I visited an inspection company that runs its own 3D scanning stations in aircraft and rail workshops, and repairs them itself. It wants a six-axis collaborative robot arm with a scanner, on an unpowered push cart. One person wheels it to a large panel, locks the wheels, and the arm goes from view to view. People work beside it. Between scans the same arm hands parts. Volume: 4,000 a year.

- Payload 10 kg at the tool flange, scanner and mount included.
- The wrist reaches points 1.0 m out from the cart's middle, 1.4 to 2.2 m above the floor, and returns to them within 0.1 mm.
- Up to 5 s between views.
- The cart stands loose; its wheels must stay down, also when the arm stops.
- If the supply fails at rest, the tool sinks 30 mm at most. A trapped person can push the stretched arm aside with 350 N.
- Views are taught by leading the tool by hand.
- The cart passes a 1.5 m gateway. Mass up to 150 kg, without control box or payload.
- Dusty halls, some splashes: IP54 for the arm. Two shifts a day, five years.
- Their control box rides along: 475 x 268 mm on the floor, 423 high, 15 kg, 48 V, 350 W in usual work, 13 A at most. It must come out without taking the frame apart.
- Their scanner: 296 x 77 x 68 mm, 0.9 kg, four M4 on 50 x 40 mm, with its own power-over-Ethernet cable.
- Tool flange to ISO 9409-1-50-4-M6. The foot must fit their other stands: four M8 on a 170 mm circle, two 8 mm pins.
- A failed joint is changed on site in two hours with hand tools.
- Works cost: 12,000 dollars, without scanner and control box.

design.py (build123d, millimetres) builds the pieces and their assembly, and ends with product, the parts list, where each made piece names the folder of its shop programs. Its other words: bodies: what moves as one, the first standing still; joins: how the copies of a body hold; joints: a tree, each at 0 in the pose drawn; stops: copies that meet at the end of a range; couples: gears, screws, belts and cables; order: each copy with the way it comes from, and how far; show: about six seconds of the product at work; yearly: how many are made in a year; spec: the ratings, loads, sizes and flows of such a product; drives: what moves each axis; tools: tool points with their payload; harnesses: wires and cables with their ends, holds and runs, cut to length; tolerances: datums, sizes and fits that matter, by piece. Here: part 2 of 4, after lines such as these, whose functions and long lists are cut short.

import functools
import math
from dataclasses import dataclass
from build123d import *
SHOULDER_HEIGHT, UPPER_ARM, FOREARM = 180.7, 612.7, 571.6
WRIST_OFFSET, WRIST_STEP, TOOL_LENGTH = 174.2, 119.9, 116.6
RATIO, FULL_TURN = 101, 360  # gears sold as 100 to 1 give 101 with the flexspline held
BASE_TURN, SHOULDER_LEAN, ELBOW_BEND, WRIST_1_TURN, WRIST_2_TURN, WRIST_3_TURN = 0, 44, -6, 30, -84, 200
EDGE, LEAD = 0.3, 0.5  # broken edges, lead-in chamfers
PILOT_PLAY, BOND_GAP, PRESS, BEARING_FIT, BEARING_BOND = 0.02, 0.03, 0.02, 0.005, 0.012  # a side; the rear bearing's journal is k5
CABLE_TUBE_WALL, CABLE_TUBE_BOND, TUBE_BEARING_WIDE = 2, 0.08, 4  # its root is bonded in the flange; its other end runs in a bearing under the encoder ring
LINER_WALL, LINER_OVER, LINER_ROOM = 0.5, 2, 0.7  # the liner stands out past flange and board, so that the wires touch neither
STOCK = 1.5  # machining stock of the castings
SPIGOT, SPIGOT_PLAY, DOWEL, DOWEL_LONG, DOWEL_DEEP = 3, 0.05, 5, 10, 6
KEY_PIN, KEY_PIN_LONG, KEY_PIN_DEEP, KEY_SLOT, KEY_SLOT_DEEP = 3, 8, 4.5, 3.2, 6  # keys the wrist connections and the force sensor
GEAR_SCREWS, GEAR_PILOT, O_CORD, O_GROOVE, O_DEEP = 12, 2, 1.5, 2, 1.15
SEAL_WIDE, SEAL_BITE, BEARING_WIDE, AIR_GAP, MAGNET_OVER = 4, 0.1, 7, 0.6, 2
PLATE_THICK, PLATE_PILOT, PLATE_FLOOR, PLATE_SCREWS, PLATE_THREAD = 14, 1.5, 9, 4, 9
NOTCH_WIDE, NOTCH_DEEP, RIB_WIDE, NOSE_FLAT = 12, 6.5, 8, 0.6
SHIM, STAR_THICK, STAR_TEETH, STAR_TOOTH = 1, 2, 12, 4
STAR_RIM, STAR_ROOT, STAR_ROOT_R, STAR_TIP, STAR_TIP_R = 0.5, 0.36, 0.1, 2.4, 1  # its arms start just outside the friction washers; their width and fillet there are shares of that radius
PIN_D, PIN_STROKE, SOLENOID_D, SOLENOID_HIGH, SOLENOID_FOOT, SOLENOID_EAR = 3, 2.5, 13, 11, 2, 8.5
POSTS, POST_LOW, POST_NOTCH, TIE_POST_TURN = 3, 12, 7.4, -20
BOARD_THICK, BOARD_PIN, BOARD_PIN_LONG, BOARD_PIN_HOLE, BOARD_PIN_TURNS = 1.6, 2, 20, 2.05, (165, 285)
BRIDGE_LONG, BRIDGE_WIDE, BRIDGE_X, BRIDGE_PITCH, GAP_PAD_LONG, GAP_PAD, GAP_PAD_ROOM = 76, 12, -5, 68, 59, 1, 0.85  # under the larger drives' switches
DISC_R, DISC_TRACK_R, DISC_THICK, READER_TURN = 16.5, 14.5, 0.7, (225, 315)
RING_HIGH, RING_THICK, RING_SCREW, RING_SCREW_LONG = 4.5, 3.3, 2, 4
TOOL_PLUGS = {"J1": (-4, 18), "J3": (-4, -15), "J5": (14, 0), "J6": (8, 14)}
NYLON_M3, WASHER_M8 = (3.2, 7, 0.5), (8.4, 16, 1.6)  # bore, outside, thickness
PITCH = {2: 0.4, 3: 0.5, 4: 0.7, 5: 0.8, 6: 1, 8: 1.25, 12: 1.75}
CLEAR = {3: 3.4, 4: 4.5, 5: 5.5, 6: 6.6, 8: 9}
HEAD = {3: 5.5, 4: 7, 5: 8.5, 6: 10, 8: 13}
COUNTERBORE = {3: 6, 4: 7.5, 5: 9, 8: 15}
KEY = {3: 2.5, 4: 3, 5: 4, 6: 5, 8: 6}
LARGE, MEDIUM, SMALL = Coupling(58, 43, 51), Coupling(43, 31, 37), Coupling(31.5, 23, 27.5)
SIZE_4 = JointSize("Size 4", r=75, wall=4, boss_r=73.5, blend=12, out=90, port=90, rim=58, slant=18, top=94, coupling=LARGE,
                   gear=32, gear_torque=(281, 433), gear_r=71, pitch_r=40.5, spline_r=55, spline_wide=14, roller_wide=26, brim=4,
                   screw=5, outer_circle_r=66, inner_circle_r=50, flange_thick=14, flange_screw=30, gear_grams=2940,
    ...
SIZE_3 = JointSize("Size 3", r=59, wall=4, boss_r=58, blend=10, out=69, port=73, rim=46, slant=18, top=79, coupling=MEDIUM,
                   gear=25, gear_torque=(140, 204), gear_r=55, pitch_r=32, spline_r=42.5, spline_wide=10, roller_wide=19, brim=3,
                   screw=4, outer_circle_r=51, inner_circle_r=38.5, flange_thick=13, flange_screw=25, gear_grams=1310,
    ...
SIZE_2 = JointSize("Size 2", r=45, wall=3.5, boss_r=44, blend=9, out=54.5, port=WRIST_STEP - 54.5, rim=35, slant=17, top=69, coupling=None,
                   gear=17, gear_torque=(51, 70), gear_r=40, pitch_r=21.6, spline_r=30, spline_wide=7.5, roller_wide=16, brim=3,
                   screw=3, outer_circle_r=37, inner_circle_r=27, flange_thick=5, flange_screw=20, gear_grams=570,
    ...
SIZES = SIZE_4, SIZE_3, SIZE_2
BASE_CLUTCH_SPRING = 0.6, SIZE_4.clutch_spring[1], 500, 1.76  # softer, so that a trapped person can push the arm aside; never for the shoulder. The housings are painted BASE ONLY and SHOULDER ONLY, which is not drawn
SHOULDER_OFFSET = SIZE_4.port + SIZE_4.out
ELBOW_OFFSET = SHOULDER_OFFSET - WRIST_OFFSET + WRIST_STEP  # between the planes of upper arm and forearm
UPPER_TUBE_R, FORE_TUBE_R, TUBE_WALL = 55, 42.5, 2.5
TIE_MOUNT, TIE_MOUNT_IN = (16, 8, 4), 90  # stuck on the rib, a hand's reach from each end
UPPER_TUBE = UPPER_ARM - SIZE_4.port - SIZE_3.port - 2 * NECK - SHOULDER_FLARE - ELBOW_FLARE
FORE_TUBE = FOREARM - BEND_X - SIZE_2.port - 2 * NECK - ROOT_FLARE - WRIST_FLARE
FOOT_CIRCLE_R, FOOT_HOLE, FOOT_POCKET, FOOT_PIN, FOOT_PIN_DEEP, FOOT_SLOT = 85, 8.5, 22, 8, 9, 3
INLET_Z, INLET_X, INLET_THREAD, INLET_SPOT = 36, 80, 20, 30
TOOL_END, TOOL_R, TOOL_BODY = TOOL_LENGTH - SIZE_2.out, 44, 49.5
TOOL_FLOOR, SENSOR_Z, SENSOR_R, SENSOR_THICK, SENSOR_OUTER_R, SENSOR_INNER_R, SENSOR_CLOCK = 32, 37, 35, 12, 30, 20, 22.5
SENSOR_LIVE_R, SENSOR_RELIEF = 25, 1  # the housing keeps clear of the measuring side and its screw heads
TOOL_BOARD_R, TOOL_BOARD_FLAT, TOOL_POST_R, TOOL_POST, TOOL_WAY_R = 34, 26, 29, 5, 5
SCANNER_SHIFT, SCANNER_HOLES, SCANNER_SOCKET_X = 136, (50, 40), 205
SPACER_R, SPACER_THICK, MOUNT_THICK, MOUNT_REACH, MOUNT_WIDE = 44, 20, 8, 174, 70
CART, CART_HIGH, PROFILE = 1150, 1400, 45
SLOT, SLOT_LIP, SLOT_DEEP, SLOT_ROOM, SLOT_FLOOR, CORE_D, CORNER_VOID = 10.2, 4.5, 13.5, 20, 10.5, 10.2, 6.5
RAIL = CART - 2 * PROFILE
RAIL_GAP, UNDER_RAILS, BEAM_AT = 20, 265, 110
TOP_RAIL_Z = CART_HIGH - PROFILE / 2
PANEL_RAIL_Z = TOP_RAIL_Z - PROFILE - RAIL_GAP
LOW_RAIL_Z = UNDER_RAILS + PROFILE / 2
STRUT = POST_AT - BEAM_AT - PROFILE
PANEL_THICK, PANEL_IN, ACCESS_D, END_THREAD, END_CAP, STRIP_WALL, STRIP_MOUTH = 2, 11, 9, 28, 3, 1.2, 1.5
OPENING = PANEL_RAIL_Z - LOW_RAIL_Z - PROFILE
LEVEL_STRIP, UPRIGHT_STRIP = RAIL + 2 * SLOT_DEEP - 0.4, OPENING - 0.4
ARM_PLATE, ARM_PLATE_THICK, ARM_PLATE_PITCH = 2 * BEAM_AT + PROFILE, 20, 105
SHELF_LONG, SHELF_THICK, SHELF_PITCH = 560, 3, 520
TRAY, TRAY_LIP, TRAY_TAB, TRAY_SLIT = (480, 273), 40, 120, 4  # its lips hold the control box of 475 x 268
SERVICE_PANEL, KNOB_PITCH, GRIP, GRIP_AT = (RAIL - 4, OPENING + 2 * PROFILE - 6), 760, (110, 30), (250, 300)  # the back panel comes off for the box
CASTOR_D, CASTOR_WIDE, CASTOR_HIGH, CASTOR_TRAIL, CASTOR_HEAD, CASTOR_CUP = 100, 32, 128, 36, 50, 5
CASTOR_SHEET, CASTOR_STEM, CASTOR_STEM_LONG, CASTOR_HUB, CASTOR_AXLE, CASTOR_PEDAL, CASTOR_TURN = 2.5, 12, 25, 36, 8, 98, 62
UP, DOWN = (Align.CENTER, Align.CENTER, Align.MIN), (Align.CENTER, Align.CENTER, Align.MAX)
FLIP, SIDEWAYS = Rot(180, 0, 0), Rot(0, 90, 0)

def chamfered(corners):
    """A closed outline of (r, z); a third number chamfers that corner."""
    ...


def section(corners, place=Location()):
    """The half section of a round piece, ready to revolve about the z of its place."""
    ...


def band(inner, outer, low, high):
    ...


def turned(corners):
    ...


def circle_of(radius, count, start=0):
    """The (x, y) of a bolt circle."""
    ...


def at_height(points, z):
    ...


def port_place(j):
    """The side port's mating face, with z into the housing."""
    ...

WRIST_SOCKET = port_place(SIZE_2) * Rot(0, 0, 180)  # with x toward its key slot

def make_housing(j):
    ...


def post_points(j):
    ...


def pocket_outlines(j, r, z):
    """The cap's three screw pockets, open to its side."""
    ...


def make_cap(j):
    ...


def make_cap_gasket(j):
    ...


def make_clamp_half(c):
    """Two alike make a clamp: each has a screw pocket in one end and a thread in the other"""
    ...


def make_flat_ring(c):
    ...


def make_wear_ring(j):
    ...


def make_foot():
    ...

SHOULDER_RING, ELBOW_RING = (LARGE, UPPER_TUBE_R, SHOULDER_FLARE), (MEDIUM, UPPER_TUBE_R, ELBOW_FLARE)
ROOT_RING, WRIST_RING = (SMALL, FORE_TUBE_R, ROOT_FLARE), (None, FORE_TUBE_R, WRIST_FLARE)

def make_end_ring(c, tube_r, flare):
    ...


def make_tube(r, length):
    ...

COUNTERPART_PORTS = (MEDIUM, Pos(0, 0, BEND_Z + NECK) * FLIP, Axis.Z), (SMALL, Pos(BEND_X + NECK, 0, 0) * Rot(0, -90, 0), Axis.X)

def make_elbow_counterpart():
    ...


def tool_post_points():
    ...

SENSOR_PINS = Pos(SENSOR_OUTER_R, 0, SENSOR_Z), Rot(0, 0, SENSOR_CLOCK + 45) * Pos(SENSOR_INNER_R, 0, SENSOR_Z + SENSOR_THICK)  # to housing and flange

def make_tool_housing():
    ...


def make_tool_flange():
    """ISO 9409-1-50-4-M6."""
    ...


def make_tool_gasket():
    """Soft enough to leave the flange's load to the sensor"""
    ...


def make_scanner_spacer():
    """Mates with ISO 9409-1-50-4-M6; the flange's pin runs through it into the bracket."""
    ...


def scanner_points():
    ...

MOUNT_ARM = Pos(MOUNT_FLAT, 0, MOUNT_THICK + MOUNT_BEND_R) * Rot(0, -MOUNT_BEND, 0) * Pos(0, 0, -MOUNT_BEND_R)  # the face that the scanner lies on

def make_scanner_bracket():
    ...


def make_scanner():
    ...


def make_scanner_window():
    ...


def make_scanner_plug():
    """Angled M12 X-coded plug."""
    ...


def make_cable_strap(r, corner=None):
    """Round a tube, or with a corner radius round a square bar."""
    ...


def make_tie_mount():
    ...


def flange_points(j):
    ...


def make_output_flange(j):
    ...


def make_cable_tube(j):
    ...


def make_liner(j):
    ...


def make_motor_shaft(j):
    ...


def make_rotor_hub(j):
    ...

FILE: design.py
def rear_plate_profile(j):
    pilot_r, seat_r, recess_r, way_r = j.stator_r + BOND_GAP - BEARING_FIT, j.bearing_r + BEARING_FIT, j.pin_r + 3.5, j.journal_r + 3
    floor = j.rear_bearing + BEARING_WIDE + j.bearing_spring[1]
    return [(seat_r, j.rear_bearing, LEAD), (pilot_r, j.rear_bearing, EDGE), (pilot_r, j.plate_z), (j.plate_r, j.plate_z, EDGE), (j.plate_r, j.plate_top, LEAD),
            (recess_r, j.plate_top, EDGE), (recess_r, j.brake_z), (way_r, j.brake_z), (way_r, floor), (seat_r, floor)]


def solenoid_points(j):
    return [(side * SOLENOID_EAR, j.brake_side * (j.pin_r + SOLENOID_EAR)) for side in (-1, 1)]


def bridge_points(j):
    return [(BRIDGE_X + side * BRIDGE_PITCH / 2, j.bridge_y) for side in (-1, 1)] if j.bridge_y else []


def board_post_points(j):
    """The board stands on three points of its own, of which the heat bridge gives two."""
    return circle_of(j.post_r, 3, 30)[len(bridge_points(j)):]


def board_pin_points(j):
    return [circle_of(j.post_r, 1, turn)[0] for turn in BOARD_PIN_TURNS]


def tie_post_points(j):
    return circle_of(j.post_r, 1, TIE_POST_TURN)


def plate_thread_points(j):
    return post_points(j) + board_post_points(j) + bridge_points(j) + tie_post_points(j) + solenoid_points(j)


def make_rear_plate(j):
    with BuildPart() as plate:
        revolve(section(rear_plate_profile(j)), Axis.Z)
        with Locations(at_height(circle_of(j.plate_screw_r, PLATE_SCREWS, 45), j.plate_top)):
            Hole(CLEAR[3] / 2)
        with Locations(at_height(plate_thread_points(j), j.plate_top)):
            Hole(1.5, PLATE_THREAD)
        with Locations(at_height(board_pin_points(j), j.plate_top)):
            Hole(BOARD_PIN / 2, DOWEL_DEEP)
    return plate.part


def make_heat_bridge():
    """Leads the heat of the six switches from the gap pad into the rear plate, on which it lies in heat paste."""
    with BuildPart() as bridge:
        Box(BRIDGE_LONG, BRIDGE_WIDE, POST_LOW, align=UP)
        with Locations((0, 0, POST_LOW)):
            Box(GAP_PAD_LONG + 1, BRIDGE_WIDE, GAP_PAD_ROOM, align=DOWN, mode=Mode.SUBTRACT)
            with GridLocations(BRIDGE_PITCH, 0, 2, 1):
                Hole(CLEAR[3] / 2)
    return bridge.part


def make_gap_pad():
    with BuildPart() as pad:
        Box(GAP_PAD_LONG, BRIDGE_WIDE, GAP_PAD, align=UP)
    return pad.part


def star_outline(j):
    """Corners as (x, y, radius). The light, tapered arms spring when they strike the pin; it is drawn midway between two."""
    root, tip = j.shim_r + STAR_RIM, j.pin_r + STAR_TOOTH / 2
    wide, blend = STAR_ROOT * root, STAR_ROOT_R * root
    arm = [(root, -wide / 2, blend), (tip, -STAR_TIP / 2, STAR_TIP_R), (tip, STAR_TIP / 2, STAR_TIP_R), (root, wide / 2, blend)]
    return [(x * cos - y * sin, x * sin + y * cos, radius) for cos, sin in circle_of(1, STAR_TEETH, 180 / STAR_TEETH) for x, y, radius in arm]


def make_brake_star(j):
    with BuildPart() as star:
        with BuildSketch() as flat:
            Polygon(*[corner[:2] for corner in star_outline(j)], align=None)
            for x, y, radius in star_outline(j):
                fillet(flat.vertices().sort_by_distance((x, y, 0))[0], radius)
            Circle(j.nose_r + 0.1, mode=Mode.SUBTRACT)
        extrude(amount=STAR_THICK)
    return star.part


def drive_board_outline(j):
    """Cut back for the wires, and notched so that the cap's posts don't touch it."""
    with BuildSketch() as outline:
        Circle(j.board_r)
        with Locations((j.board_flat, j.board_ear)):
            RectangleRounded(2 * j.r, 2 * j.r, 2, align=(Align.MIN, Align.MAX), mode=Mode.SUBTRACT)
        add(pocket_outlines(j, POST_NOTCH / 2, 0), mode=Mode.SUBTRACT)
        Circle(j.tube_bore_r + LINER_ROOM, mode=Mode.SUBTRACT)
        with Locations(board_pin_points(j)):
            Circle(BOARD_PIN_HOLE / 2, mode=Mode.SUBTRACT)
    return outline.sketch


def tool_board_outline():
    with BuildSketch() as outline:
        Circle(TOOL_BOARD_R)
        split(bisect_by=Plane.YZ.offset(TOOL_BOARD_FLAT), keep=Keep.BOTTOM)
        Circle(TOOL_WAY_R, mode=Mode.SUBTRACT)
    return outline.sketch


def bare_board(outline, screws):
    with BuildPart() as board:
        extrude(outline, BOARD_THICK)
        with Locations(screws):
            Hole(1.6)
    return board.part


def make_drive_board(j):
    return bare_board(drive_board_outline(j), board_post_points(j) + bridge_points(j))


def make_tool_board():
    x, y = TOOL_PLUGS["J1"]
    with BuildSketch() as outline:
        add(tool_board_outline())
        with Locations((x - 2.5, y)), GridLocations(0, 2.5, 1, 2):  # pegs of the Nano-Fit header
            Circle(0.85, mode=Mode.SUBTRACT)
    return bare_board(outline.sketch, tool_post_points())


# ---- Inside a joint: bought units
# They are drawn without teeth, balls, rollers and seals of their own, and the gear's oval cam is round
def raceway(j, play):
    r, middle = j.spline_r + play, j.roller_z + j.roller_wide / 2
    return [(r, middle - 2), (r + 2, middle), (r, middle + 2)]


def o_ring_bore(j):
    return 2 * j.spline_r + 4


def make_roller_outer_ring(j):
    race, back, r = raceway(j, 0.02), j.seat - j.brim, j.gear_r - PILOT_PLAY
    with BuildPart() as ring:
        revolve(section([(race[0][0], j.roller_z + 1), (j.spline_r + 0.5, j.roller_z + 1), (j.spline_r + 0.5, j.roller_z), (r, j.roller_z, LEAD), (r, back), (race[0][0], back), *race[::-1]]), Axis.Z)
        with PolarLocations(j.outer_circle_r, GEAR_SCREWS):
            Cylinder(CLEAR[j.screw] / 2, j.out, align=DOWN, mode=Mode.SUBTRACT)
    return ring.part


def make_roller_inner_ring(j):
    race, back = raceway(j, 0), j.seat - j.brim - 1
    with BuildPart() as ring:
        revolve(section([(j.pitch_r + 1, j.roller_z), (race[0][0], j.roller_z), *race, (race[0][0], back), (j.pitch_r + 1, back)]), Axis.Z)
        with Locations(at_height(flange_points(j), j.roller_z)):
            Cylinder(j.screw / 2, 10, align=UP, mode=Mode.SUBTRACT)
    return ring.part


def make_circular_spline(j):
    with BuildPart() as spline:
        revolve(section([(j.pitch_r + 0.5, j.spline_z), (j.spline_r, j.spline_z, LEAD), (j.spline_r, j.roller_z), (j.pitch_r + 0.5, j.roller_z)]), Axis.Z)
        with Locations(at_height(flange_points(j), j.roller_z)):
            Hole(CLEAR[j.screw] / 2)
    return spline.part


def make_flexspline(j):
    inner, outer, r, brim = j.pitch_r - 0.4, j.pitch_r + 0.4, j.gear_r - PILOT_PLAY, j.seat - j.brim
    groove_r = (o_ring_bore(j) + O_CORD - O_GROOVE) / 2
    with BuildPart() as hat:
        revolve(section([(inner, j.nose_z), (outer, j.nose_z), (outer, j.seat - 1.5), (j.spline_r, j.seat - 1.5), (j.spline_r, brim), (r, brim), (r, j.seat, LEAD), (j.spline_r, j.seat),
                         (j.spline_r, j.seat - 0.7), (inner, j.seat - 0.7)]), Axis.Z)
        revolve(section(band(groove_r, groove_r + O_GROOVE, j.seat - O_DEEP, j.seat)), Axis.Z, mode=Mode.SUBTRACT)
        with PolarLocations(j.outer_circle_r, GEAR_SCREWS):
            Cylinder(CLEAR[j.screw] / 2, j.out, align=DOWN, mode=Mode.SUBTRACT)
    return hat.part


def puller_points(j):
    return circle_of(j.journal_r + 6, 2, 90)


def make_wave_generator(j):
    cam_r, hub_r = j.pitch_r - 0.45, j.journal_r + 3
    with BuildPart() as generator:
        revolve(section([(j.nose_r, j.nose_z), (cam_r, j.nose_z, LEAD), (cam_r, j.roller_z, LEAD), (hub_r, j.roller_z), (hub_r, j.nose_shoulder), (j.nose_r, j.nose_shoulder, LEAD)], Rot(0, 0, 180)), Axis.Z)
        with Locations((j.nose_r - NOSE_FLAT + PILOT_PLAY, 0, j.nose_z)):
            Box(2, j.nose_r, j.nose_shoulder - j.nose_z - 1, align=(Align.MIN, Align.CENTER, Align.MIN))
        with Locations(at_height(puller_points(j), j.roller_z)):
            Hole(1.5)
    return generator.part


def make_stator(j):
    with BuildPart() as stator:
        revolve(section(band(j.gap_r, j.stator_r, 0, j.stack)), Axis.Z)
        with PolarLocations(j.gap_r, j.slots[0], 180 / j.slots[0]):  # slot mouths
            Box(2.4, 1.2, j.stack, align=UP, mode=Mode.SUBTRACT)
    return stator.part


def make_windings(j):
    inner, outer, top = j.gap_r + 1.3, j.stator_r - STOCK - 1, j.stack + j.winding
    with BuildPart() as windings:
        revolve(section([(inner, -j.winding, 1.3), (outer, -j.winding, 1.3), (outer, 0), (inner, 0)]), Axis.Z)
        revolve(section([(inner, j.stack), (outer, j.stack), (outer, top, 1.3), (inner, top, 1.3)]), Axis.Z)
    return windings.part


def make_rotor(j):
    r = j.gap_r - AIR_GAP
    with BuildPart() as rotor:
        revolve(section([(j.rotor_bore_r, -MAGNET_OVER, LEAD), (r, -MAGNET_OVER), (r, j.stack + MAGNET_OVER), (j.rotor_bore_r, j.stack + MAGNET_OVER, LEAD)]), Axis.Z)
        with PolarLocations(r, j.slots[1], 180 / j.slots[1]):  # between the magnets
            Box(4, 0.5, 4 * j.stack, mode=Mode.SUBTRACT)
    return rotor.part


def ball_track(bore_r, outer_r, wide, play=0):
    r = bore_r + 0.32 * (outer_r - bore_r) + play
    return [(r, 0), (r, wide / 2 - 0.5), (r + 0.8, wide / 2), (r, wide / 2 + 0.5), (r, wide)]


def make_bearing_inner(bore_r, outer_r, wide):
    return turned([(bore_r, 0, wide / 25), *ball_track(bore_r, outer_r, wide), (bore_r, wide, wide / 25)])


def make_bearing_outer(bore_r, outer_r, wide):
    return turned([(outer_r, 0, wide / 25), (outer_r, wide, wide / 25), *ball_track(bore_r, outer_r, wide, 0.05)[::-1]])


def make_shaft_seal(shaft_r, seat_r, wide):
    """Its open side, at z = 0, faces the grease."""
    lip_r, case_r = shaft_r - SEAL_BITE, seat_r + SEAL_BITE
    return turned([(seat_r - 1, 0), (case_r, 0), (case_r, wide, LEAD), (shaft_r + 0.8, wide), (lip_r, 1.5), (lip_r, 1), (shaft_r + 1, 1), (shaft_r + 1.6, wide - 1), (seat_r - 1, wide - 1)])


def make_o_ring(j):
    with BuildPart() as ring:
        Torus((o_ring_bore(j) + O_CORD) / 2, O_CORD / 2)
    return ring.part


def make_disc_spring(j, thick, high):
    """The clutches slip at 405, 182 and 68 N m of the joint: above the drive's peak, and under the gear's. The base's softer one slips at 227."""
    bore = j.nose_r + 0.15
    return turned([(bore, high - thick), (j.shim_r - 0.5, 0), (j.shim_r, 0), (j.shim_r, thick), (bore + 0.5, high), (bore, high)])


def make_wave_spring(j):
    inner, outer, (thick, high, _) = j.bearing_r - 2.8, j.bearing_r - 0.2, j.bearing_spring
    wave = (high - thick) / 2
    rims = [Edge.make_spline([(x, y, wave + wave * math.cos(3 * math.atan2(y, x))) for x, y in circle_of(r, 36)], periodic=True) for r in (inner, outer)]
    with BuildPart() as spring:
        extrude(Face.make_surface_from_curves(*rims), amount=thick, dir=(0, 0, 1))
    return spring.part


def make_friction_washer(j):
    return turned(band(j.nose_r + 0.1, j.shim_r, 0, SHIM))


def make_circlip(j):
    thick, r = j.circlip[0], j.circlip[1] / 2
    with BuildPart() as clip:
        with BuildSketch():
            with Locations((0, 0.5)):
                Circle(r + 2.1)
            with Locations((-3.6, -r - 1.2), (3.6, -r - 1.2)):
                Circle(2)
                Circle(0.9, mode=Mode.SUBTRACT)
            Circle(r, mode=Mode.SUBTRACT)
            Rectangle(3.6, 2 * r, align=(Align.CENTER, Align.MAX), mode=Mode.SUBTRACT)
        extrude(amount=thick)
    return clip.part


def make_encoder_disc(j):
    """Its inner edge shuts the tube's bearing in."""
    bore = j.tube_bearing_r - 0.6
    return turned([(j.nose_r, -3.5), (j.nose_r + 2, -3.5), (j.nose_r + 2, 0), (DISC_R, 0), (DISC_R, DISC_THICK), (bore, DISC_THICK), (bore, 0), (j.nose_r, 0)])


def ring_screw_place(j):
    """The outer end of the encoder ring's set screw, on the side where the housing is lowest."""
    return Pos(BEARING_FIT - j.tube_end_r - RING_SCREW_LONG, 0, -RING_THICK / 2) * Rot(0, -90, 0)


def make_encoder_ring(j):
    """Its collar stands on the tube's bearing, which sets the gap to the reader."""
    collar_r, r = j.tube_end_r + 0.7, j.tube_r + 4
    with BuildPart() as ring:
        revolve(section([(j.tube_end_r, -RING_HIGH), (collar_r, -RING_HIGH), (collar_r, -RING_THICK), (r, -RING_THICK), (r, 0), (j.tube_end_r, 0)]), Axis.Z)
        with Locations(ring_screw_place(j)):
            Cylinder(RING_SCREW / 2, 2 * RING_SCREW_LONG + 2, mode=Mode.SUBTRACT)
    return ring.part


def reader_places(j):
    """The optical and the magnetic reader, on the board's underside."""
    return [Rot(0, 0, turn) * Pos(r, 0, 0) for turn, r in zip(READER_TURN, (DISC_TRACK_R, j.tube_r + 2.8))]


def make_reader(high):
    with BuildPart() as reader:
        Box(3, 3, high, align=DOWN)
    return reader.part


def make_solenoid():
    ears = [(side * SOLENOID_EAR, SOLENOID_EAR) for side in (-1, 1)]
    with BuildPart() as solenoid:
        with BuildSketch():
            with Locations((0, SOLENOID_EAR)):
                SlotCenterToCenter(2 * SOLENOID_EAR, 7)
            Rectangle(SOLENOID_D - 1, SOLENOID_EAR, align=(Align.CENTER, Align.MIN))
            with Locations(ears):
                Circle(CLEAR[3] / 2, mode=Mode.SUBTRACT)
        extrude(amount=SOLENOID_FOOT)
        Cylinder(SOLENOID_D / 2, SOLENOID_HIGH, align=UP)
        revolve(section([(0, 0), (PIN_D / 2 + 0.03, 0), (PIN_D / 2 + 0.03, 4), (3.05, 4), (3.05, 7 + PIN_STROKE), (0, 7 + PIN_STROKE)]), Axis.Z, mode=Mode.SUBTRACT)
    return solenoid.part


def make_brake_pin():
    """The solenoid's plunger, drawn pulled in: the brake is released."""
    tip = PLATE_FLOOR + SHIM + STAR_THICK + 0.5 - PLATE_THICK
    return turned([(0, tip), (PIN_D / 2, tip, EDGE), (PIN_D / 2, 4 + PIN_STROKE), (3, 4 + PIN_STROKE), (3, 7 + PIN_STROKE), (0, 7 + PIN_STROKE)])


def make_force_sensor():
    with BuildPart() as sensor:
        revolve(section([(0, 4), (SENSOR_LIVE_R, 4), (SENSOR_LIVE_R, 0), (SENSOR_R, 0, LEAD), (SENSOR_R, SENSOR_THICK - 0.5), (SENSOR_LIVE_R, SENSOR_THICK - 0.5), (SENSOR_LIVE_R, SENSOR_THICK),
                         (10, SENSOR_THICK, LEAD), (10, SENSOR_THICK - 3), (0, SENSOR_THICK - 3)]), Axis.Z)
        with Locations([Pos(0, 0, -SENSOR_Z) * pin for pin in SENSOR_PINS]):
            Cylinder(KEY_PIN / 2 + PILOT_PLAY, 2 * KEY_PIN_DEEP, mode=Mode.SUBTRACT)
        with PolarLocations(SENSOR_OUTER_R, 4, 45):
            Cylinder(2, 9, align=UP, mode=Mode.SUBTRACT)
        with PolarLocations(SENSOR_INNER_R, 4, SENSOR_CLOCK):
            Hole(CLEAR[4] / 2)
    return sensor.part


def make_tool_socket():
    with BuildPart() as socket:
        revolve(section([(0, -6), (4, -6, LEAD), (4, 9, LEAD), (2.8, 9), (2.8, 4), (0, 4)]), Axis.Z)
        with BuildSketch():
            RegularPolygon(5, 6, major_radius=False)
        extrude(amount=2.5)
    return socket.part


def make_arm_connector():
    with BuildPart() as connector:
        revolve(section([(0, -12), (INLET_THREAD / 2, -12, 1), (INLET_THREAD / 2, 0), (11.5, 0), (11.5, 24, 1), (9.5, 24), (9.5, 10), (0, 10)]), Axis.Z)
        with BuildSketch():
            RegularPolygon(12, 6, major_radius=False)
        extrude(amount=9)
        with Locations(at_height(circle_of(5, 6), 10)):
            Cylinder(1, 9, align=UP)
    return connector.part


# ---- Fasteners
def make_cap_screw(d, length):
    with BuildPart() as screw:
        revolve(section([(0, -length), (d / 2, -length, 0.12 * d), (d / 2, 0), (HEAD[d] / 2, 0), (HEAD[d] / 2, d, 0.1 * d), (0, d)]), Axis.Z)
        with BuildSketch(Plane.XY.offset(d)):
            RegularPolygon(KEY[d] / 2, 6, major_radius=False)
        extrude(amount=-0.55 * d, mode=Mode.SUBTRACT)
    return screw.part


def make_countersunk_screw(d, length):
    with BuildPart() as screw:
        revolve(section([(0, -length), (d / 2, -length, 0.1 * d), (d / 2, -0.62 * d), (1.12 * d, 0), (0, 0)]), Axis.Z)
        with BuildSketch():
            RegularPolygon(KEY[d - 1] / 2, 6, major_radius=False)
        extrude(amount=-0.44 * d, mode=Mode.SUBTRACT)
    return screw.part


def make_pan_screw(length):
    with BuildPart() as screw:
        revolve(section([(0, -length), (1.5, -length, 0.36), (1.5, 0), (2.8, 0), (2.8, 2.4), (0, 2.4)]), Axis.Z)
        fillet(screw.edges().filter_by(GeomType.CIRCLE).sort_by(Axis.Z)[-1], 1.2)
        with Locations(Pos(0, 0, 2.4), Pos(0, 0, 2.4) * Rot(0, 0, 90)):
            Box(3, 0.6, 1.4, align=DOWN, mode=Mode.SUBTRACT)
    return screw.part


def make_set_screw(d, length):
    with BuildPart() as screw:
        revolve(section([(0, -length), (d / 2, -length, 0.12 * d), (d / 2, 0), (0, 0)]), Axis.Z)
        with BuildSketch():
            RegularPolygon(0.225 * d, 6, major_radius=False)
        extrude(amount=-0.39 * length, mode=Mode.SUBTRACT)
    return screw.part


def make_washer(bore, outside, thick):
    return turned(band(bore / 2, outside / 2, 0, thick))


def make_dowel(d, length):
    return turned([(0, 0), (d / 2, 0, d / 10), (d / 2, length, d / 10), (0, length)])


def make_standoff(length, stud):
    with BuildPart() as standoff:
        with BuildSketch():
            RegularPolygon(2.75, 6, major_radius=False)
        extrude(amount=length)
        Cylinder(1.5, stud, align=DOWN)
        with Locations((0, 0, length)):
            Hole(1.5, min(7, length - 1))
    return standoff.part


# ---- Cart
def profile_outline():
    """45 x 45 with a T-slot in each face; a third number is a corner's radius."""
    half = PROFILE / 2
    flank = [(half, -SLOT / 2, 0.8), (half - SLOT_LIP, -SLOT / 2, 0.4), (half - SLOT_LIP, -SLOT_ROOM / 2, 0.4), (half - SLOT_LIP - 3, -SLOT_ROOM / 2, 1), (half - SLOT_DEEP, -SLOT_FLOOR / 2, 0.4)]
    side = [*flank, *((x, -y, r) for x, y, r in flank[::-1]), (half, half, 3)]
    return [(x * c - y * s, x * s + y * c, r) for c, s in ((1, 0), (0, 1), (-1, 0), (0, -1)) for x, y, r in side]


def profile_voids():
    return [(0, 0, CORE_D / 2), *((a * 16.5, b * 16.5, CORNER_VOID / 2) for a in (-1, 1) for b in (-1, 1))]


@functools.cache
def profile_section():
    corners = profile_outline()
    with BuildSketch() as sketch:
        Polygon(*[c[:2] for c in corners], align=None)
        for radius in sorted({c[2] for c in corners}):
            fillet([sketch.vertices().sort_by_distance((x, y, 0))[0] for x, y, r in corners if r == radius], radius)
        for x, y, r in profile_voids():
            with Locations((x, y)):
                Circle(r, mode=Mode.SUBTRACT)
    return sketch.sketch


POST_LONG = CART_HIGH - CASTOR_HIGH
POST_HOLES = [(z - CASTOR_HIGH, turn) for z in (LOW_RAIL_Z, PANEL_RAIL_Z, TOP_RAIL_Z) for turn in (0, 90)]
RAIL_HOLES = [(RAIL / 2 + side * BEAM_AT, 90) for side in (-1, 1)]


def make_profile(length, key_holes=(), both_ends=True):
    """A length of profile, tapped M12 in its ends, with holes for the key that tightens its neighbours."""
    with BuildPart() as bar:
        extrude(profile_section(), length)
        with Locations([Location(), Pos(0, 0, length) * FLIP][:1 + both_ends]):
            Cylinder(CASTOR_STEM / 2, END_THREAD, align=UP, mode=Mode.SUBTRACT)
        for z, turn in key_holes:
            with Locations(Pos(0, 0, z) * Rot(0, 0, turn) * SIDEWAYS):
                Cylinder(ACCESS_D / 2, PROFILE, mode=Mode.SUBTRACT)
    return bar.part


def make_profile_screw():
    with BuildPart() as screw:
        revolve(section([(0, -30), (6, -30, 1), (6, -SLOT_LIP - 0.5), (4.9, -SLOT_LIP - 0.5), (4.9, 0), (8.75, 0), (8.75, 2.5), (6, 6), (0, 6)]), Axis.Z)
        with BuildSketch(Plane.XY.offset(6)):
            RegularPolygon(3, 6, major_radius=False)
        extrude(amount=-4, mode=Mode.SUBTRACT)
    return screw.part


def make_slot_nut():
    with BuildPart() as nut:
        with BuildSketch(Plane.YZ):
            Polygon((-7.5, 0), (-7.5, -5), (-5, -7.5), (5, -7.5), (7.5, -5), (7.5, 0), (4.85, 0), (4.85, 1.8), (-4.85, 1.8), (-4.85, 0), align=None)
        extrude(amount=11, both=True)
        Hole(4)
    return nut.part


def make_post_cap():
    with BuildPart() as cap:
        with BuildSketch():
            RectangleRounded(PROFILE, PROFILE, 3)
        extrude(amount=END_CAP)
        fillet(cap.faces().sort_by(Axis.Z)[-1].edges(), 1.5)
        Cylinder(CORE_D / 2 + 2 * PRESS, 10, align=DOWN)
    return cap.part


PANEL = RAIL + 2 * PANEL_IN, OPENING + 2 * PANEL_IN


def make_panel():
    with BuildPart() as panel:
        with BuildSketch():
            RectangleRounded(*PANEL, 3)
        extrude(amount=PANEL_THICK)
    return panel.part


KNOB_POINTS = [(a * KNOB_PITCH / 2, b * (OPENING + PROFILE) / 2) for b in (-1, 1) for a in (-1, 1)]
GRIP_POINTS = [(side * GRIP_AT[0], GRIP_AT[1]) for side in (-1, 1)]


def make_service_panel():
    """Its lower slots stand on the loosened knobs"""
    with BuildPart() as panel:
        with BuildSketch():
            RectangleRounded(*SERVICE_PANEL, 3)
            with Locations([(x, y - PROFILE / 2) for x, y in KNOB_POINTS[:2]]):
                SlotCenterToCenter(PROFILE, CLEAR[8], 90, mode=Mode.SUBTRACT)
            with Locations(KNOB_POINTS[2:]):
                Circle(CLEAR[8] / 2, mode=Mode.SUBTRACT)
            with Locations(GRIP_POINTS):
                SlotOverall(*GRIP, mode=Mode.SUBTRACT)
        extrude(amount=PANEL_THICK)
    return panel.part


def make_star_knob():
    with BuildPart() as knob:
        with BuildSketch(Plane.XY.offset(13)) as star:
            Circle(20)
            with PolarLocations(22.4, 7):
                Circle(6, mode=Mode.SUBTRACT)
            fillet(star.vertices(), 2.4)
        extrude(amount=13)
        fillet(knob.faces().sort_by(Axis.Z)[-1].edges(), 1.2)
        Cylinder(7, 13, align=UP)
        Cylinder(4.5, 15, align=UP, mode=Mode.SUBTRACT)
    return knob.part


def make_knob_stud():
    return turned([(0, -16), (4, -16, 0.75), (4, 0), (4.5, 0), (4.5, 15), (0, 15)])


def strip_outline():
    """A channel that fills a slot, with two sprung lips that grip the panel; y runs into the slot."""
    side = [(SLOT / 2, SLOT_DEEP, LEAD), (SLOT / 2, 0), (STRIP_MOUTH / 2, 0, EDGE), (STRIP_MOUTH / 2, STRIP_WALL), (SLOT / 2 - STRIP_WALL, STRIP_WALL), (SLOT / 2 - STRIP_WALL, SLOT_DEEP - STRIP_WALL)]
    return chamfered([*((-x, *rest) for x, *rest in side), *side[::-1]])


def make_panel_strip(length):
    with BuildPart() as strip:
        with BuildSketch():
            Polygon(*strip_outline(), align=None)
        extrude(amount=length / 2, both=True)
    return strip.part


ARM_PLATE_POINTS = [(a * ARM_PLATE_PITCH, b * BEAM_AT) for b in (-1, 1) for a in (-1, 0, 1)]
SHELF_POINTS = [(a * SHELF_PITCH / 2, b * BEAM_AT) for b in (-1, 1) for a in (-1, 1)]
ARM_PLATE_SEAT, ARM_PLATE_CORNER = 8, 10


def make_arm_plate():
    with BuildPart() as plate:
        with BuildSketch():
            RectangleRounded(ARM_PLATE, ARM_PLATE, ARM_PLATE_CORNER)
        extrude(amount=ARM_PLATE_THICK)
        with Locations(at_height(ARM_PLATE_POINTS, ARM_PLATE_THICK)):
            CounterBoreHole(CLEAR[8] / 2, COUNTERBORE[8] / 2, ARM_PLATE_THICK - ARM_PLATE_SEAT)
        with Locations(at_height(circle_of(FOOT_CIRCLE_R, 4, 45), ARM_PLATE_THICK)):
            Hole(4)
        with Locations(at_height(circle_of(FOOT_CIRCLE_R, 2), ARM_PLATE_THICK)):
            Hole(FOOT_PIN / 2, FOOT_PIN_DEEP)
    return plate.part


def tray_section(inside, plane):
    with BuildSketch(plane) as channel:
        with Locations((0, TRAY_LIP)):
            RectangleRounded(inside + 2 * SHELF_THICK, 2 * TRAY_LIP, 2 * SHELF_THICK)
            RectangleRounded(inside, 2 * (TRAY_LIP - SHELF_THICK), SHELF_THICK, mode=Mode.SUBTRACT)
            Rectangle(2 * inside, TRAY_LIP, align=(Align.CENTER, Align.MIN), mode=Mode.SUBTRACT)
    return channel.sketch


TRAY_WINDOW = 380, 2 * BEAM_AT - PROFILE - 15  # the box's cables leave through its floor
TIE_POINTS = [(x, TRAY_WINDOW[1] / 2 - 12) for side in (-1, 1) for x in (side * (TRAY_WINDOW[0] / 2 + 12), side * (TRAY_WINDOW[0] / 2 + 30))]


def make_shelf():
    with BuildPart() as shelf:
        extrude(tray_section(TRAY[1], Plane.YZ), SHELF_LONG / 2, both=True)
        with GridLocations(SHELF_LONG, 0, 2, 1):  # a tab is cut free at each end and bent up
            Box(SHELF_LONG - TRAY[0] + 4 * SHELF_THICK, TRAY_TAB + 2 * TRAY_SLIT, SHELF_THICK, align=UP, mode=Mode.SUBTRACT)
        extrude(tray_section(TRAY[0], Plane.XZ), TRAY_TAB / 2, both=True)
        with BuildSketch():
            RectangleRounded(*TRAY_WINDOW, 10)
            with Locations(SHELF_POINTS + TIE_POINTS):
                Circle(CLEAR[8] / 2)
        extrude(amount=SHELF_THICK, mode=Mode.SUBTRACT)
    return shelf.part


CASTOR_AXLE_AT = Pos(CASTOR_TRAIL, 0, CASTOR_D / 2 - CASTOR_HIGH) * Rot(90, 0, 0)


def make_castor_head():
    rivet = -CASTOR_CUP - CASTOR_SHEET - 0.4
    return turned([(0, rivet - 2), (8.5, rivet - 2), (8.5, rivet), (6, rivet), (6, -CASTOR_CUP), (CASTOR_HEAD / 2, -CASTOR_CUP), (CASTOR_HEAD / 2, 0, 2), (CASTOR_STEM / 2, 0),
                   (CASTOR_STEM / 2, CASTOR_STEM_LONG, 1), (0, CASTOR_STEM_LONG)])


def make_castor_fork():
    top, axle = -CASTOR_CUP - 0.2, CASTOR_D / 2 - CASTOR_HIGH
    with BuildPart() as fork:
        with BuildSketch(Plane.XY.offset(top)):
            Circle(CASTOR_HEAD / 2)
            Rectangle(CASTOR_HEAD * 0.7, CASTOR_HUB + 2 * CASTOR_SHEET)
            Circle(6.1, mode=Mode.SUBTRACT)
        extrude(amount=-CASTOR_SHEET)
        for side in -1, 1:  # the legs trail back to the axle
            with BuildSketch(Plane.XZ.offset(side * (CASTOR_HUB + CASTOR_SHEET) / 2)):
                with Locations((0, top - CASTOR_SHEET / 2)):
                    Rectangle(CASTOR_HEAD * 0.7, CASTOR_SHEET)
                with Locations((CASTOR_TRAIL, axle)):
                    Circle(CASTOR_AXLE * 1.3)
                make_hull()
            extrude(amount=CASTOR_SHEET / 2, both=True)
        with BuildSketch(Plane.XZ):  # the pedal that locks wheel and swivel is drawn as part of the fork
            with Locations((CASTOR_TRAIL, axle)):
                Circle(CASTOR_D / 2 + 4.5)
                Circle(CASTOR_D / 2 + 2, mode=Mode.SUBTRACT)
                with Locations((0, CASTOR_D / 2)):
                    Rectangle(CASTOR_D * 0.54, CASTOR_D * 0.3, mode=Mode.INTERSECT)
            with Locations((CASTOR_PEDAL, axle + CASTOR_D * 0.42 + 1.5)):
                Rectangle(CASTOR_PEDAL - CASTOR_TRAIL - CASTOR_D * 0.25, 3, align=(Align.MAX, Align.MIN))
        extrude(amount=CASTOR_HUB / 2, both=True)
        with Locations(CASTOR_AXLE_AT):
            Cylinder(CASTOR_AXLE * 0.85, CASTOR_HUB + 2 * CASTOR_SHEET + CASTOR_AXLE * 0.8)
            Cylinder(CASTOR_AXLE * 0.85, CASTOR_HUB, mode=Mode.SUBTRACT)
            Cylinder(CASTOR_AXLE / 2, CASTOR_HUB)
    return fork.part


def make_castor_wheel():
    with BuildPart() as wheel:
        with Locations(CASTOR_AXLE_AT):
            Cylinder(CASTOR_D / 2, CASTOR_WIDE)
            fillet(wheel.edges().filter_by(GeomType.CIRCLE), CASTOR_WIDE * 0.2)
            Cylinder(CASTOR_D * 0.37, CASTOR_WIDE, mode=Mode.SUBTRACT)
            Cylinder(CASTOR_D * 0.37, CASTOR_WIDE * 0.5)
            Cylinder(CASTOR_AXLE * 1.15, CASTOR_HUB - 0.4)
            Cylinder(CASTOR_AXLE / 2 + 0.1, CASTOR_HUB, mode=Mode.SUBTRACT)
    return wheel.part


# ---- The list of pieces
PIECES, MAKERS = {}, {}
GREY, BLUE, BRIGHT = "#6f7072 paint", "#93bfda plastic", "natural anodised aluminium"
ALUMINIUM, EXTRUDED, CAST = "aluminium 6061-T6", "aluminium 6063-T6", "aluminium A356"  # the foundry heat treats the castings to T6, a step that is not listed
FOAM = "foam"  # closed-cell EPDM sheet


def made(name, material, finish, maker, *sizes, **more):
    PIECES[name] = {"folder": name.lower().replace(" ", "_"), "material": material, "finish": finish, **more}
    MAKERS[name] = functools.partial(maker, *sizes)


def bought(name, sold_as, finish, maker, *sizes, **more):
    PIECES[name] = {"bought": sold_as, "finish": finish, **more}
    MAKERS[name] = functools.partial(maker, *sizes)
    return name

def threads(d, start, end, points=((0, 0),), male=False, pitch=None):
    return [{"male": male, "d": d, "pitch": pitch or PITCH[d], "from": [x, y, start], "to": [x, y, end]} for x, y in points]


def cap_screw(d, length):
    return bought(f"Screw M{d}x{length}, thread lock", f"ISO4762 M{d}x{length}", "zinc steel", make_cap_screw, d, length)


def countersunk_screw(d, length):
    return bought(f"Countersunk screw M{d}x{length}, thread lock", f"ISO10642 M{d}x{length}", "zinc steel", make_countersunk_screw, d, length)


def pan_screw(length):
    return bought(f"Pan screw M3x{length}, nylon patch", f"ISO7045 M3x{length}", "stainless steel", make_pan_screw, length)


def dowel(d, length):
    return bought(f"Dowel {d}x{length}", f"ISO2338 {d}x{length}", "steel", make_dowel, d, length)


def standoff(length, stud=6):
    return bought(f"Standoff M3x{length}, nylon patch", f"steel board standoff M3 x {length}, stud {stud}, hexagon 5.5", "zinc steel", make_standoff, length, stud, material="steel 11SMnPb30, cold drawn",
                  grams=round(0.2 * length, 1), threads=threads(3, 0, -stud, male=True) + threads(3, length, max(length - 7, 1)))


def list_joint(j):
    """The pieces of one size of joint."""
    n = j.name
    made(f"{n} housing", CAST, GREY, make_housing, j)
    made(f"{n} cap", "PC-ABS", BLUE, make_cap, j)
    made(f"{n} cap gasket", FOAM, "black rubber", make_cap_gasket, j)
    made(f"{n} wear ring", "PTFE", "white plastic", make_wear_ring, j)
    made(f"{n} output flange", "aluminium 7075-T6", BRIGHT, make_output_flange, j)
    made(f"{n} cable tube", "stainless steel 304", "stainless steel", make_cable_tube, j)
    made(f"{n} tube liner", "PA6", "white plastic", make_liner, j)
    if j.hub_r:
        made(f"{n} rotor hub", "aluminium 7075-T6", "aluminium", make_rotor_hub, j)
    made(f"{n} motor shaft", "alloy steel 42CrMo4", "steel", make_motor_shaft, j)
    made(f"{n} rear plate", ALUMINIUM, "aluminium", make_rear_plate, j)
    made(f"{n} brake star", "steel C45", "blackened steel", make_brake_star, j)
    made(f"{n} drive board", "FR4", "green", make_drive_board, j)
    gear = f"strain wave reducer, high-torque hollow hat unit {j.gear}, {RATIO} to 1, {j.gear_torque[0]} N m mean, {j.gear_torque[1]} N m repeated peak, with crossed roller bearing"
    for part, maker, share, more in (("crossed roller outer ring", make_roller_outer_ring, 0.41, {}),
                                     ("crossed roller inner ring", make_roller_inner_ring, 0.22, {"threads": threads(j.screw, j.roller_z, j.roller_z + 10, flange_points(j))}),
                                     ("circular spline", make_circular_spline, 0.14, {}), ("flexspline", make_flexspline, 0.09, {}),
                                     ("wave generator", make_wave_generator, 0.14, {"threads": threads(3, j.nose_z, j.roller_z, puller_points(j))})):
        bought(f"{n} {part}", gear, "steel", maker, j, material="alloy steel", grams=round(share * j.gear_grams), **more)
    motor = f"frameless torque motor {2 * j.stator_r:g} x {j.stack}, bore {2 * j.rotor_bore_r:g}, {j.motor_torque} N m, 48 V, wound for {RATIO * j.speed // 6} rpm"
    bought(f"{n} motor stator", motor, "steel", make_stator, j, material="laminated silicon steel", grams=j.motor_grams[0])
    bought(f"{n} motor windings", motor, "copper", make_windings, j, material="copper, potted", grams=j.motor_grams[1])
    bought(f"{n} motor rotor", motor, "nickel", make_rotor, j, material="steel ring with neodymium magnets", grams=j.motor_grams[2])
    bearing = {10: "BEARING 6804", 12.5: "BEARING 6805", 15: "thin section bearing 30 x 42 x 7, radial, 2.9 kN"}[j.journal_r]
    more = {} if bearing.isupper() else {"material": "bearing steel", "grams": 12.5}
    small = f"thin section bearing {2 * j.tube_end_r:g} x {2 * j.tube_bearing_r:g} x {TUBE_BEARING_WIDE}, radial, shielded"
    for ring, maker in ("inner", make_bearing_inner), ("outer", make_bearing_outer):
        bought(f"{n} bearing {ring} ring", bearing, "steel", maker, j.journal_r, j.bearing_r, BEARING_WIDE, **more)
        bought(f"{n} tube bearing {ring} ring", small, "steel", maker, j.tube_end_r, j.tube_bearing_r, TUBE_BEARING_WIDE, material="bearing steel", grams=j.tube_end_r / 4)
    for part, (shaft_r, seat_r, wide) in ("shaft seal", (j.journal_r, j.seal_r, SEAL_WIDE)), ("nose seal", j.nose_seal):
        bought(f"{n} {part}", f"radial shaft seal {2 * shaft_r:g} x {2 * seat_r:g} x {wide}, NBR", "black rubber", make_shaft_seal, shaft_r, seat_r, wide, material="rubber NBR", grams=round(seat_r * wide / 25))
    bought(f"{n} O ring", f"ORING {o_ring_bore(j):g}x{O_CORD}", "black rubber", make_o_ring, j)
    bought(f"{n} bearing wave spring", f"bearing preload wave spring for a bore of {2 * j.bearing_r:g}, {j.bearing_spring[2]} N", "bright steel", make_wave_spring, j, material="spring steel", grams=1, flexible=True)
    springs = [("brake disc spring", "blackened steel", j.clutch_spring)]
    if j is SIZE_4:
        springs.append(("soft brake disc spring", "bright steel", BASE_CLUTCH_SPRING))
    for part, finish, (thick, high, newtons, free) in springs:
        bought(f"{n} {part}", f"clutch disc spring {2 * j.shim_r:g} x {2 * j.nose_r + 0.3:g} x {thick}, free height {free}, {newtons} N as fitted", finish, make_disc_spring, j, thick, high,
               material="spring steel", grams=round(j.shim_r ** 2 * thick / 82, 1), flexible=True)
    bought(f"{n} friction washer", f"clutch washer {2 * j.nose_r:g} x {2 * j.shim_r:g} x {SHIM}, graphite bronze, dry friction 0.15", "bronze", make_friction_washer, j, material="sintered bronze", grams=round(j.shim_r ** 2 / 82, 1))
    bought(f"{n} circlip", f"shaft circlip DIN 471 {2 * j.nose_r:g} x {j.circlip[0]}, groove {j.circlip[1]} x {j.circlip[0] + 0.1:g}", "blackened spring steel", make_circlip, j, material="spring steel", grams=1.3, flexible=True)
    optical, magnetic = f"optical motor encoder, disc and reader, bore {2 * j.nose_r:g}", f"magnetic encoder ring and reader, bore {2 * j.tube_end_r:g}, absolute 18 bit"
    bought(f"{n} motor encoder disc", optical.replace(", disc and reader", " disc"), "chrome", make_encoder_disc, j, material="aluminium", grams=3)
    bought(f"{n} output encoder ring", magnetic.replace(" and reader", ""), "dark grey plastic", make_encoder_ring, j, material="steel with bonded ferrite", grams=6,
           threads=[{"male": False, "d": RING_SCREW, "pitch": PITCH[RING_SCREW], "from": [-j.tube_r - 4, 0, -RING_THICK / 2], "to": [-j.tube_end_r, 0, -RING_THICK / 2]}])


for size in SIZES:
    list_joint(size)
COUPLING_NAMES = {LARGE: "Large", MEDIUM: "Medium", SMALL: "Small", None: "Wrist"}
for coupling, label in COUPLING_NAMES.items():
    made(f"{label} flat ring", "rubber NBR", "black rubber", make_flat_ring, coupling)
    if coupling:
        made(f"{label} clamp half", "aluminium 7075-T6", "aluminium", make_clamp_half, coupling)
made("Foot", ALUMINIUM, BRIGHT, make_foot)
made("Upper arm tube", EXTRUDED, BRIGHT, make_tube, UPPER_TUBE_R, UPPER_TUBE)
made("Forearm tube", EXTRUDED, BRIGHT, make_tube, FORE_TUBE_R, FORE_TUBE)
made("Shoulder end ring", ALUMINIUM, BRIGHT, make_end_ring, *SHOULDER_RING)
made("Elbow end ring", ALUMINIUM, BRIGHT, make_end_ring, *ELBOW_RING)
made("Forearm root ring", ALUMINIUM, BRIGHT, make_end_ring, *ROOT_RING)
made("Wrist end ring", ALUMINIUM, BRIGHT, make_end_ring, *WRIST_RING)
made("Elbow counterpart", CAST, GREY, make_elbow_counterpart)
made("Tool housing", ALUMINIUM, BRIGHT, make_tool_housing)
made("Tool flange", ALUMINIUM, BRIGHT, make_tool_flange)
made("Tool gasket", FOAM, "black rubber", make_tool_gasket)
made("Tool board", "FR4", "green", make_tool_board)
made("Heat bridge", ALUMINIUM, "aluminium", make_heat_bridge)
made("Scanner spacer", ALUMINIUM, "black anodised", make_scanner_spacer)
made("Scanner bracket", "aluminium 5052-H32", BRIGHT, make_scanner_bracket)
made("Cart post", EXTRUDED, BRIGHT, make_profile, POST_LONG, POST_HOLES, False)
made("Cart rail", EXTRUDED, BRIGHT, make_profile, RAIL)
made("Drilled cart rail", EXTRUDED, BRIGHT, make_profile, RAIL, RAIL_HOLES)
made("Cart strut", EXTRUDED, BRIGHT, make_profile, STRUT)
made("Side panel", "aluminium 5052-H32", "#b4b3ae paint", make_panel)
made("Service panel", "aluminium 5052-H32", "#b4b3ae paint", make_service_panel)
made("Level panel strip", "PVC", "light grey plastic", make_panel_strip, LEVEL_STRIP, flexible=True)
made("Upright panel strip", "PVC", "light grey plastic", make_panel_strip, UPRIGHT_STRIP, flexible=True)
made("Arm plate", ALUMINIUM, BRIGHT, make_arm_plate)
made("Shelf", "galvanised steel DX51D", "zinc steel", make_shelf)
SOLENOID = f"brake pin solenoid 12 V, 2 W, stroke {PIN_STROKE}, spring applied"
bought("Brake solenoid", SOLENOID, "zinc steel", make_solenoid, material="steel and copper", grams=12)
bought("Brake pin", SOLENOID, "steel", make_brake_pin, material="hardened steel", grams=1)
bought("Gap pad", f"thermal pad {GAP_PAD_LONG} x {BRIDGE_WIDE} x {GAP_PAD}, soft, insulating, adhesive on one side, 3 W/m K", "grey", make_gap_pad, material="silicone", grams=2)
bought("Encoder set screw, thread lock", f"ISO4026 M{RING_SCREW}x{RING_SCREW_LONG}", "stainless steel", make_set_screw, RING_SCREW, RING_SCREW_LONG)
bought("Motor encoder reader", "reflective optical encoder reader, 3.3 V", "black plastic", make_reader, 4.5, material="epoxy", grams=0.1)
bought("Output encoder reader", "absolute magnetic encoder reader, 3.3 V, 18 bit", "black plastic", make_reader, 1, material="epoxy", grams=0.03)
bought("Force sensor", "six-axis force and torque sensor, 300 N, 30 N m, serial output", "aluminium", make_force_sensor, material="aluminium", grams=95, threads=threads(4, 0, 9, circle_of(SENSOR_OUTER_R, 4, 45)))
bought("Tool socket", "circular connector M8 A, 8 pins, panel, with leads, 30 V, 1.5 A", "nickel", make_tool_socket, material="brass, nickel plated", grams=5, threads=threads(8, 0, -6, male=True, pitch=1))
bought("Arm connector", "circular connector M23, 6 pins, panel, with potted leads, 60 V, 20 A", "nickel", make_arm_connector, material="brass, nickel plated", grams=60, threads=threads(INLET_THREAD, 0, -12, male=True, pitch=1.5))
SCANNER_UNIT = "structured-light 3D scanner, 230 mm baseline, power over Ethernet"
bought("Scanner", SCANNER_UNIT, "black plastic", make_scanner, material="carbon composite and aluminium", grams=890, threads=threads(4, 0, 10, scanner_points()) + threads(12, 0, 9, [(SCANNER_SOCKET_X, 0)], pitch=1))
bought("Scanner window", SCANNER_UNIT, "clear", make_scanner_window, material="glass", grams=4)
bought("Scanner plug", "M12 X-coded plug, 8 pins, angled", "black plastic", make_scanner_plug, material="PUR and brass", grams=30, threads=threads(12, 0, 8, male=True, pitch=1))
bought("Forearm cable strap", f"hook-and-loop cable strap with eye, for {2 * FORE_TUBE_R:g} mm", "black rubber", make_cable_strap, FORE_TUBE_R, material="rubber", grams=14)
bought("Upper arm cable strap", f"hook-and-loop cable strap with eye, for {2 * UPPER_TUBE_R:g} mm", "light grey plastic", make_cable_strap, UPPER_TUBE_R, material="rubber", grams=17)
bought("Cart cable strap", f"hook-and-loop cable strap with eye, for profile {PROFILE} x {PROFILE}", "light grey plastic", make_cable_strap, PROFILE / 2, 3, material="rubber", grams=10)
bought("Tie mount", "adhesive cable tie mount {} x {} x {}".format(*TIE_MOUNT), "white plastic", make_tie_mount, material="PA6", grams=0.4)
bought("Cap screw washer", "NYLON M3", "white plastic", make_washer, *NYLON_M3)
bought("Shelf washer", "ISO7089 M8", "zinc steel", make_washer, *WASHER_M8)
bought("Knob washer", "ISO7089 M8", "zinc steel", make_washer, *WASHER_M8)
KNOB = "star knob 40, M8x16 stud, DIN 6336"
bought("Star knob", KNOB, "black plastic", make_star_knob, material="PA6-GF30", grams=16.5)
bought("Star knob stud", KNOB, "zinc steel", make_knob_stud, material="zinc steel", grams=12.3, threads=threads(8, 0, -16, male=True))
bought("Profile screw", "central connector screw M12 x 30 for profile slot 10, hex socket", "zinc steel", make_profile_screw, material="steel", grams=36, threads=threads(12, -SLOT_LIP - 0.5, -30, male=True))
bought("Slot nut", "sliding block for profile slot 10, M8, steel", "zinc steel", make_slot_nut, material="mild steel", grams=17.7, threads=threads(8, 1.8, -7.5))
bought("Post cap", "end cap for profile 45 x 45", "light grey plastic", make_post_cap, material="PA6", grams=7)
CASTOR = "swivel castor, stem or bolt hole 100 x 32, M12 x 25, brake, 80 kg"
bought("Castor head", CASTOR, "zinc steel", make_castor_head, material="zinc steel", grams=82, threads=threads(CASTOR_STEM, 0, CASTOR_STEM_LONG, male=True))
bought("Castor fork", CASTOR, "zinc steel", make_castor_fork, material="zinc steel", grams=218)
bought("Castor wheel", CASTOR, "grey", make_castor_wheel, material="rubber", grams=230)


# ---- The chain: each joint's housing, and its output turned to suit the piece that it mates with
FOOT_AT = Pos(0, 0, CART_HIGH + ARM_PLATE_THICK) * Rot(0, 0, 90)
BASE = FOOT_AT * Pos(0, 0, SHOULDER_HEIGHT) * Rot(0, 0, 180 + BASE_TURN)
SHOULDER_OUT = BASE * Pos(SHOULDER_OFFSET, 0, 0) * SIDEWAYS * Rot(0, 0, 180)
SHOULDER = SHOULDER_OUT * Rot(0, 0, SHOULDER_LEAN)
ELBOW = SHOULDER * Pos(UPPER_ARM, 0, 0) * Rot(0, 0, 180)
ELBOW_OUT = ELBOW * Rot(0, 0, 180 + ELBOW_BEND)
COUNTERPART = ELBOW_OUT * Pos(0, 0, -ELBOW_OFFSET)
NEXT_WRIST = Pos(0, 0, -WRIST_STEP) * Rot(0, -90, 0)
WRIST_1 = COUNTERPART * Pos(FOREARM, 0, 0) * Rot(0, 180, 0)
WRIST_1_OUT = WRIST_1 * Rot(0, 0, 180 - WRIST_1_TURN)
WRIST_2 = WRIST_1_OUT * NEXT_WRIST
WRIST_2_OUT = WRIST_2 * Rot(0, 0, WRIST_2_TURN)
WRIST_3 = WRIST_2_OUT * NEXT_WRIST
WRIST_3_OUT = WRIST_3 * Rot(0, 0, WRIST_3_TURN)
TOOL = WRIST_3_OUT * Pos(0, 0, -SIZE_2.out) * FLIP
TOOL_FACE = TOOL * Pos(0, 0, TOOL_END)
SCANNER_AT = TOOL_FACE * Pos(0, 0, SPACER_THICK) * MOUNT_ARM
# The tubes' end rings, each with z into its tube
UPPER_START, UPPER_END = SHOULDER * port_place(SIZE_4) * FLIP, ELBOW * port_place(SIZE_3) * FLIP
FORE_START, FORE_END = COUNTERPART * COUNTERPART_PORTS[1][1] * FLIP, WRIST_1 * WRIST_SOCKET * FLIP


def point(place, x=0, y=0, z=0):
    return [round(v, 3) for v in (place * Pos(x, y, z)).position]


def way(place, x=0, y=0, z=1):
    return [round(v, 6) for v in ((place * Pos(x, y, z)).position - place.position).normalized()]


# ---- Copies, bodies, joins and the order of assembly
PLACES, BODIES = {}, {"cart": []}
JOINS, JOINTS, COUPLES, STOPS, DRIVES, ORDER = [], [], [], [], [], []


def copy(piece, place, body):
    PLACES.setdefault(piece, []).append(place)
    BODIES.setdefault(body, []).append(f"{piece}-{len(PLACES[piece])}")
    return BODIES[body][-1]


def put(copies, come_from=None, travel=40):
    step = {"put": [copies] if isinstance(copies, str) else copies}
    return {**step, "from": come_from, "travel": travel} if come_from else step


def fasten(piece, places, body, travel=50):
    """A step that puts parallel fasteners in along their own z."""
    return put([copy(piece, place, body) for place in places], way(places[0]), travel)


def group(name, *steps):
    ORDER.append({"group": name, "steps": list(steps)})
    return "@" + name


def cart_member(piece, length, middle):
    """A level length of profile along x of its place, and the steps that start a screw in each of its ends."""
    # The screws are placed at once at their full depth; they are really tightened through the key holes when the frame stands
    bar = copy(piece, middle * Pos(-length / 2, 0, 0) * SIDEWAYS, "cart")
    return bar, [fasten("Profile screw", [middle * Rot(0, 0, turn) * Pos(length / 2 + SLOT_LIP, 0, 0) * SIDEWAYS], "cart") for turn in (0, 180)]


def screwed_member(piece, length, middle, nuts=()):
    bar, screws = cart_member(piece, length, middle)
    slid = [put(copy("Slot nut", middle * Pos(x, 0, PROFILE / 2 - SLOT_LIP), "cart"), way(middle, 1, 0, 0), length) for x in nuts]
    return group(f"{bar} with screws", put(bar), *slid, *screws)
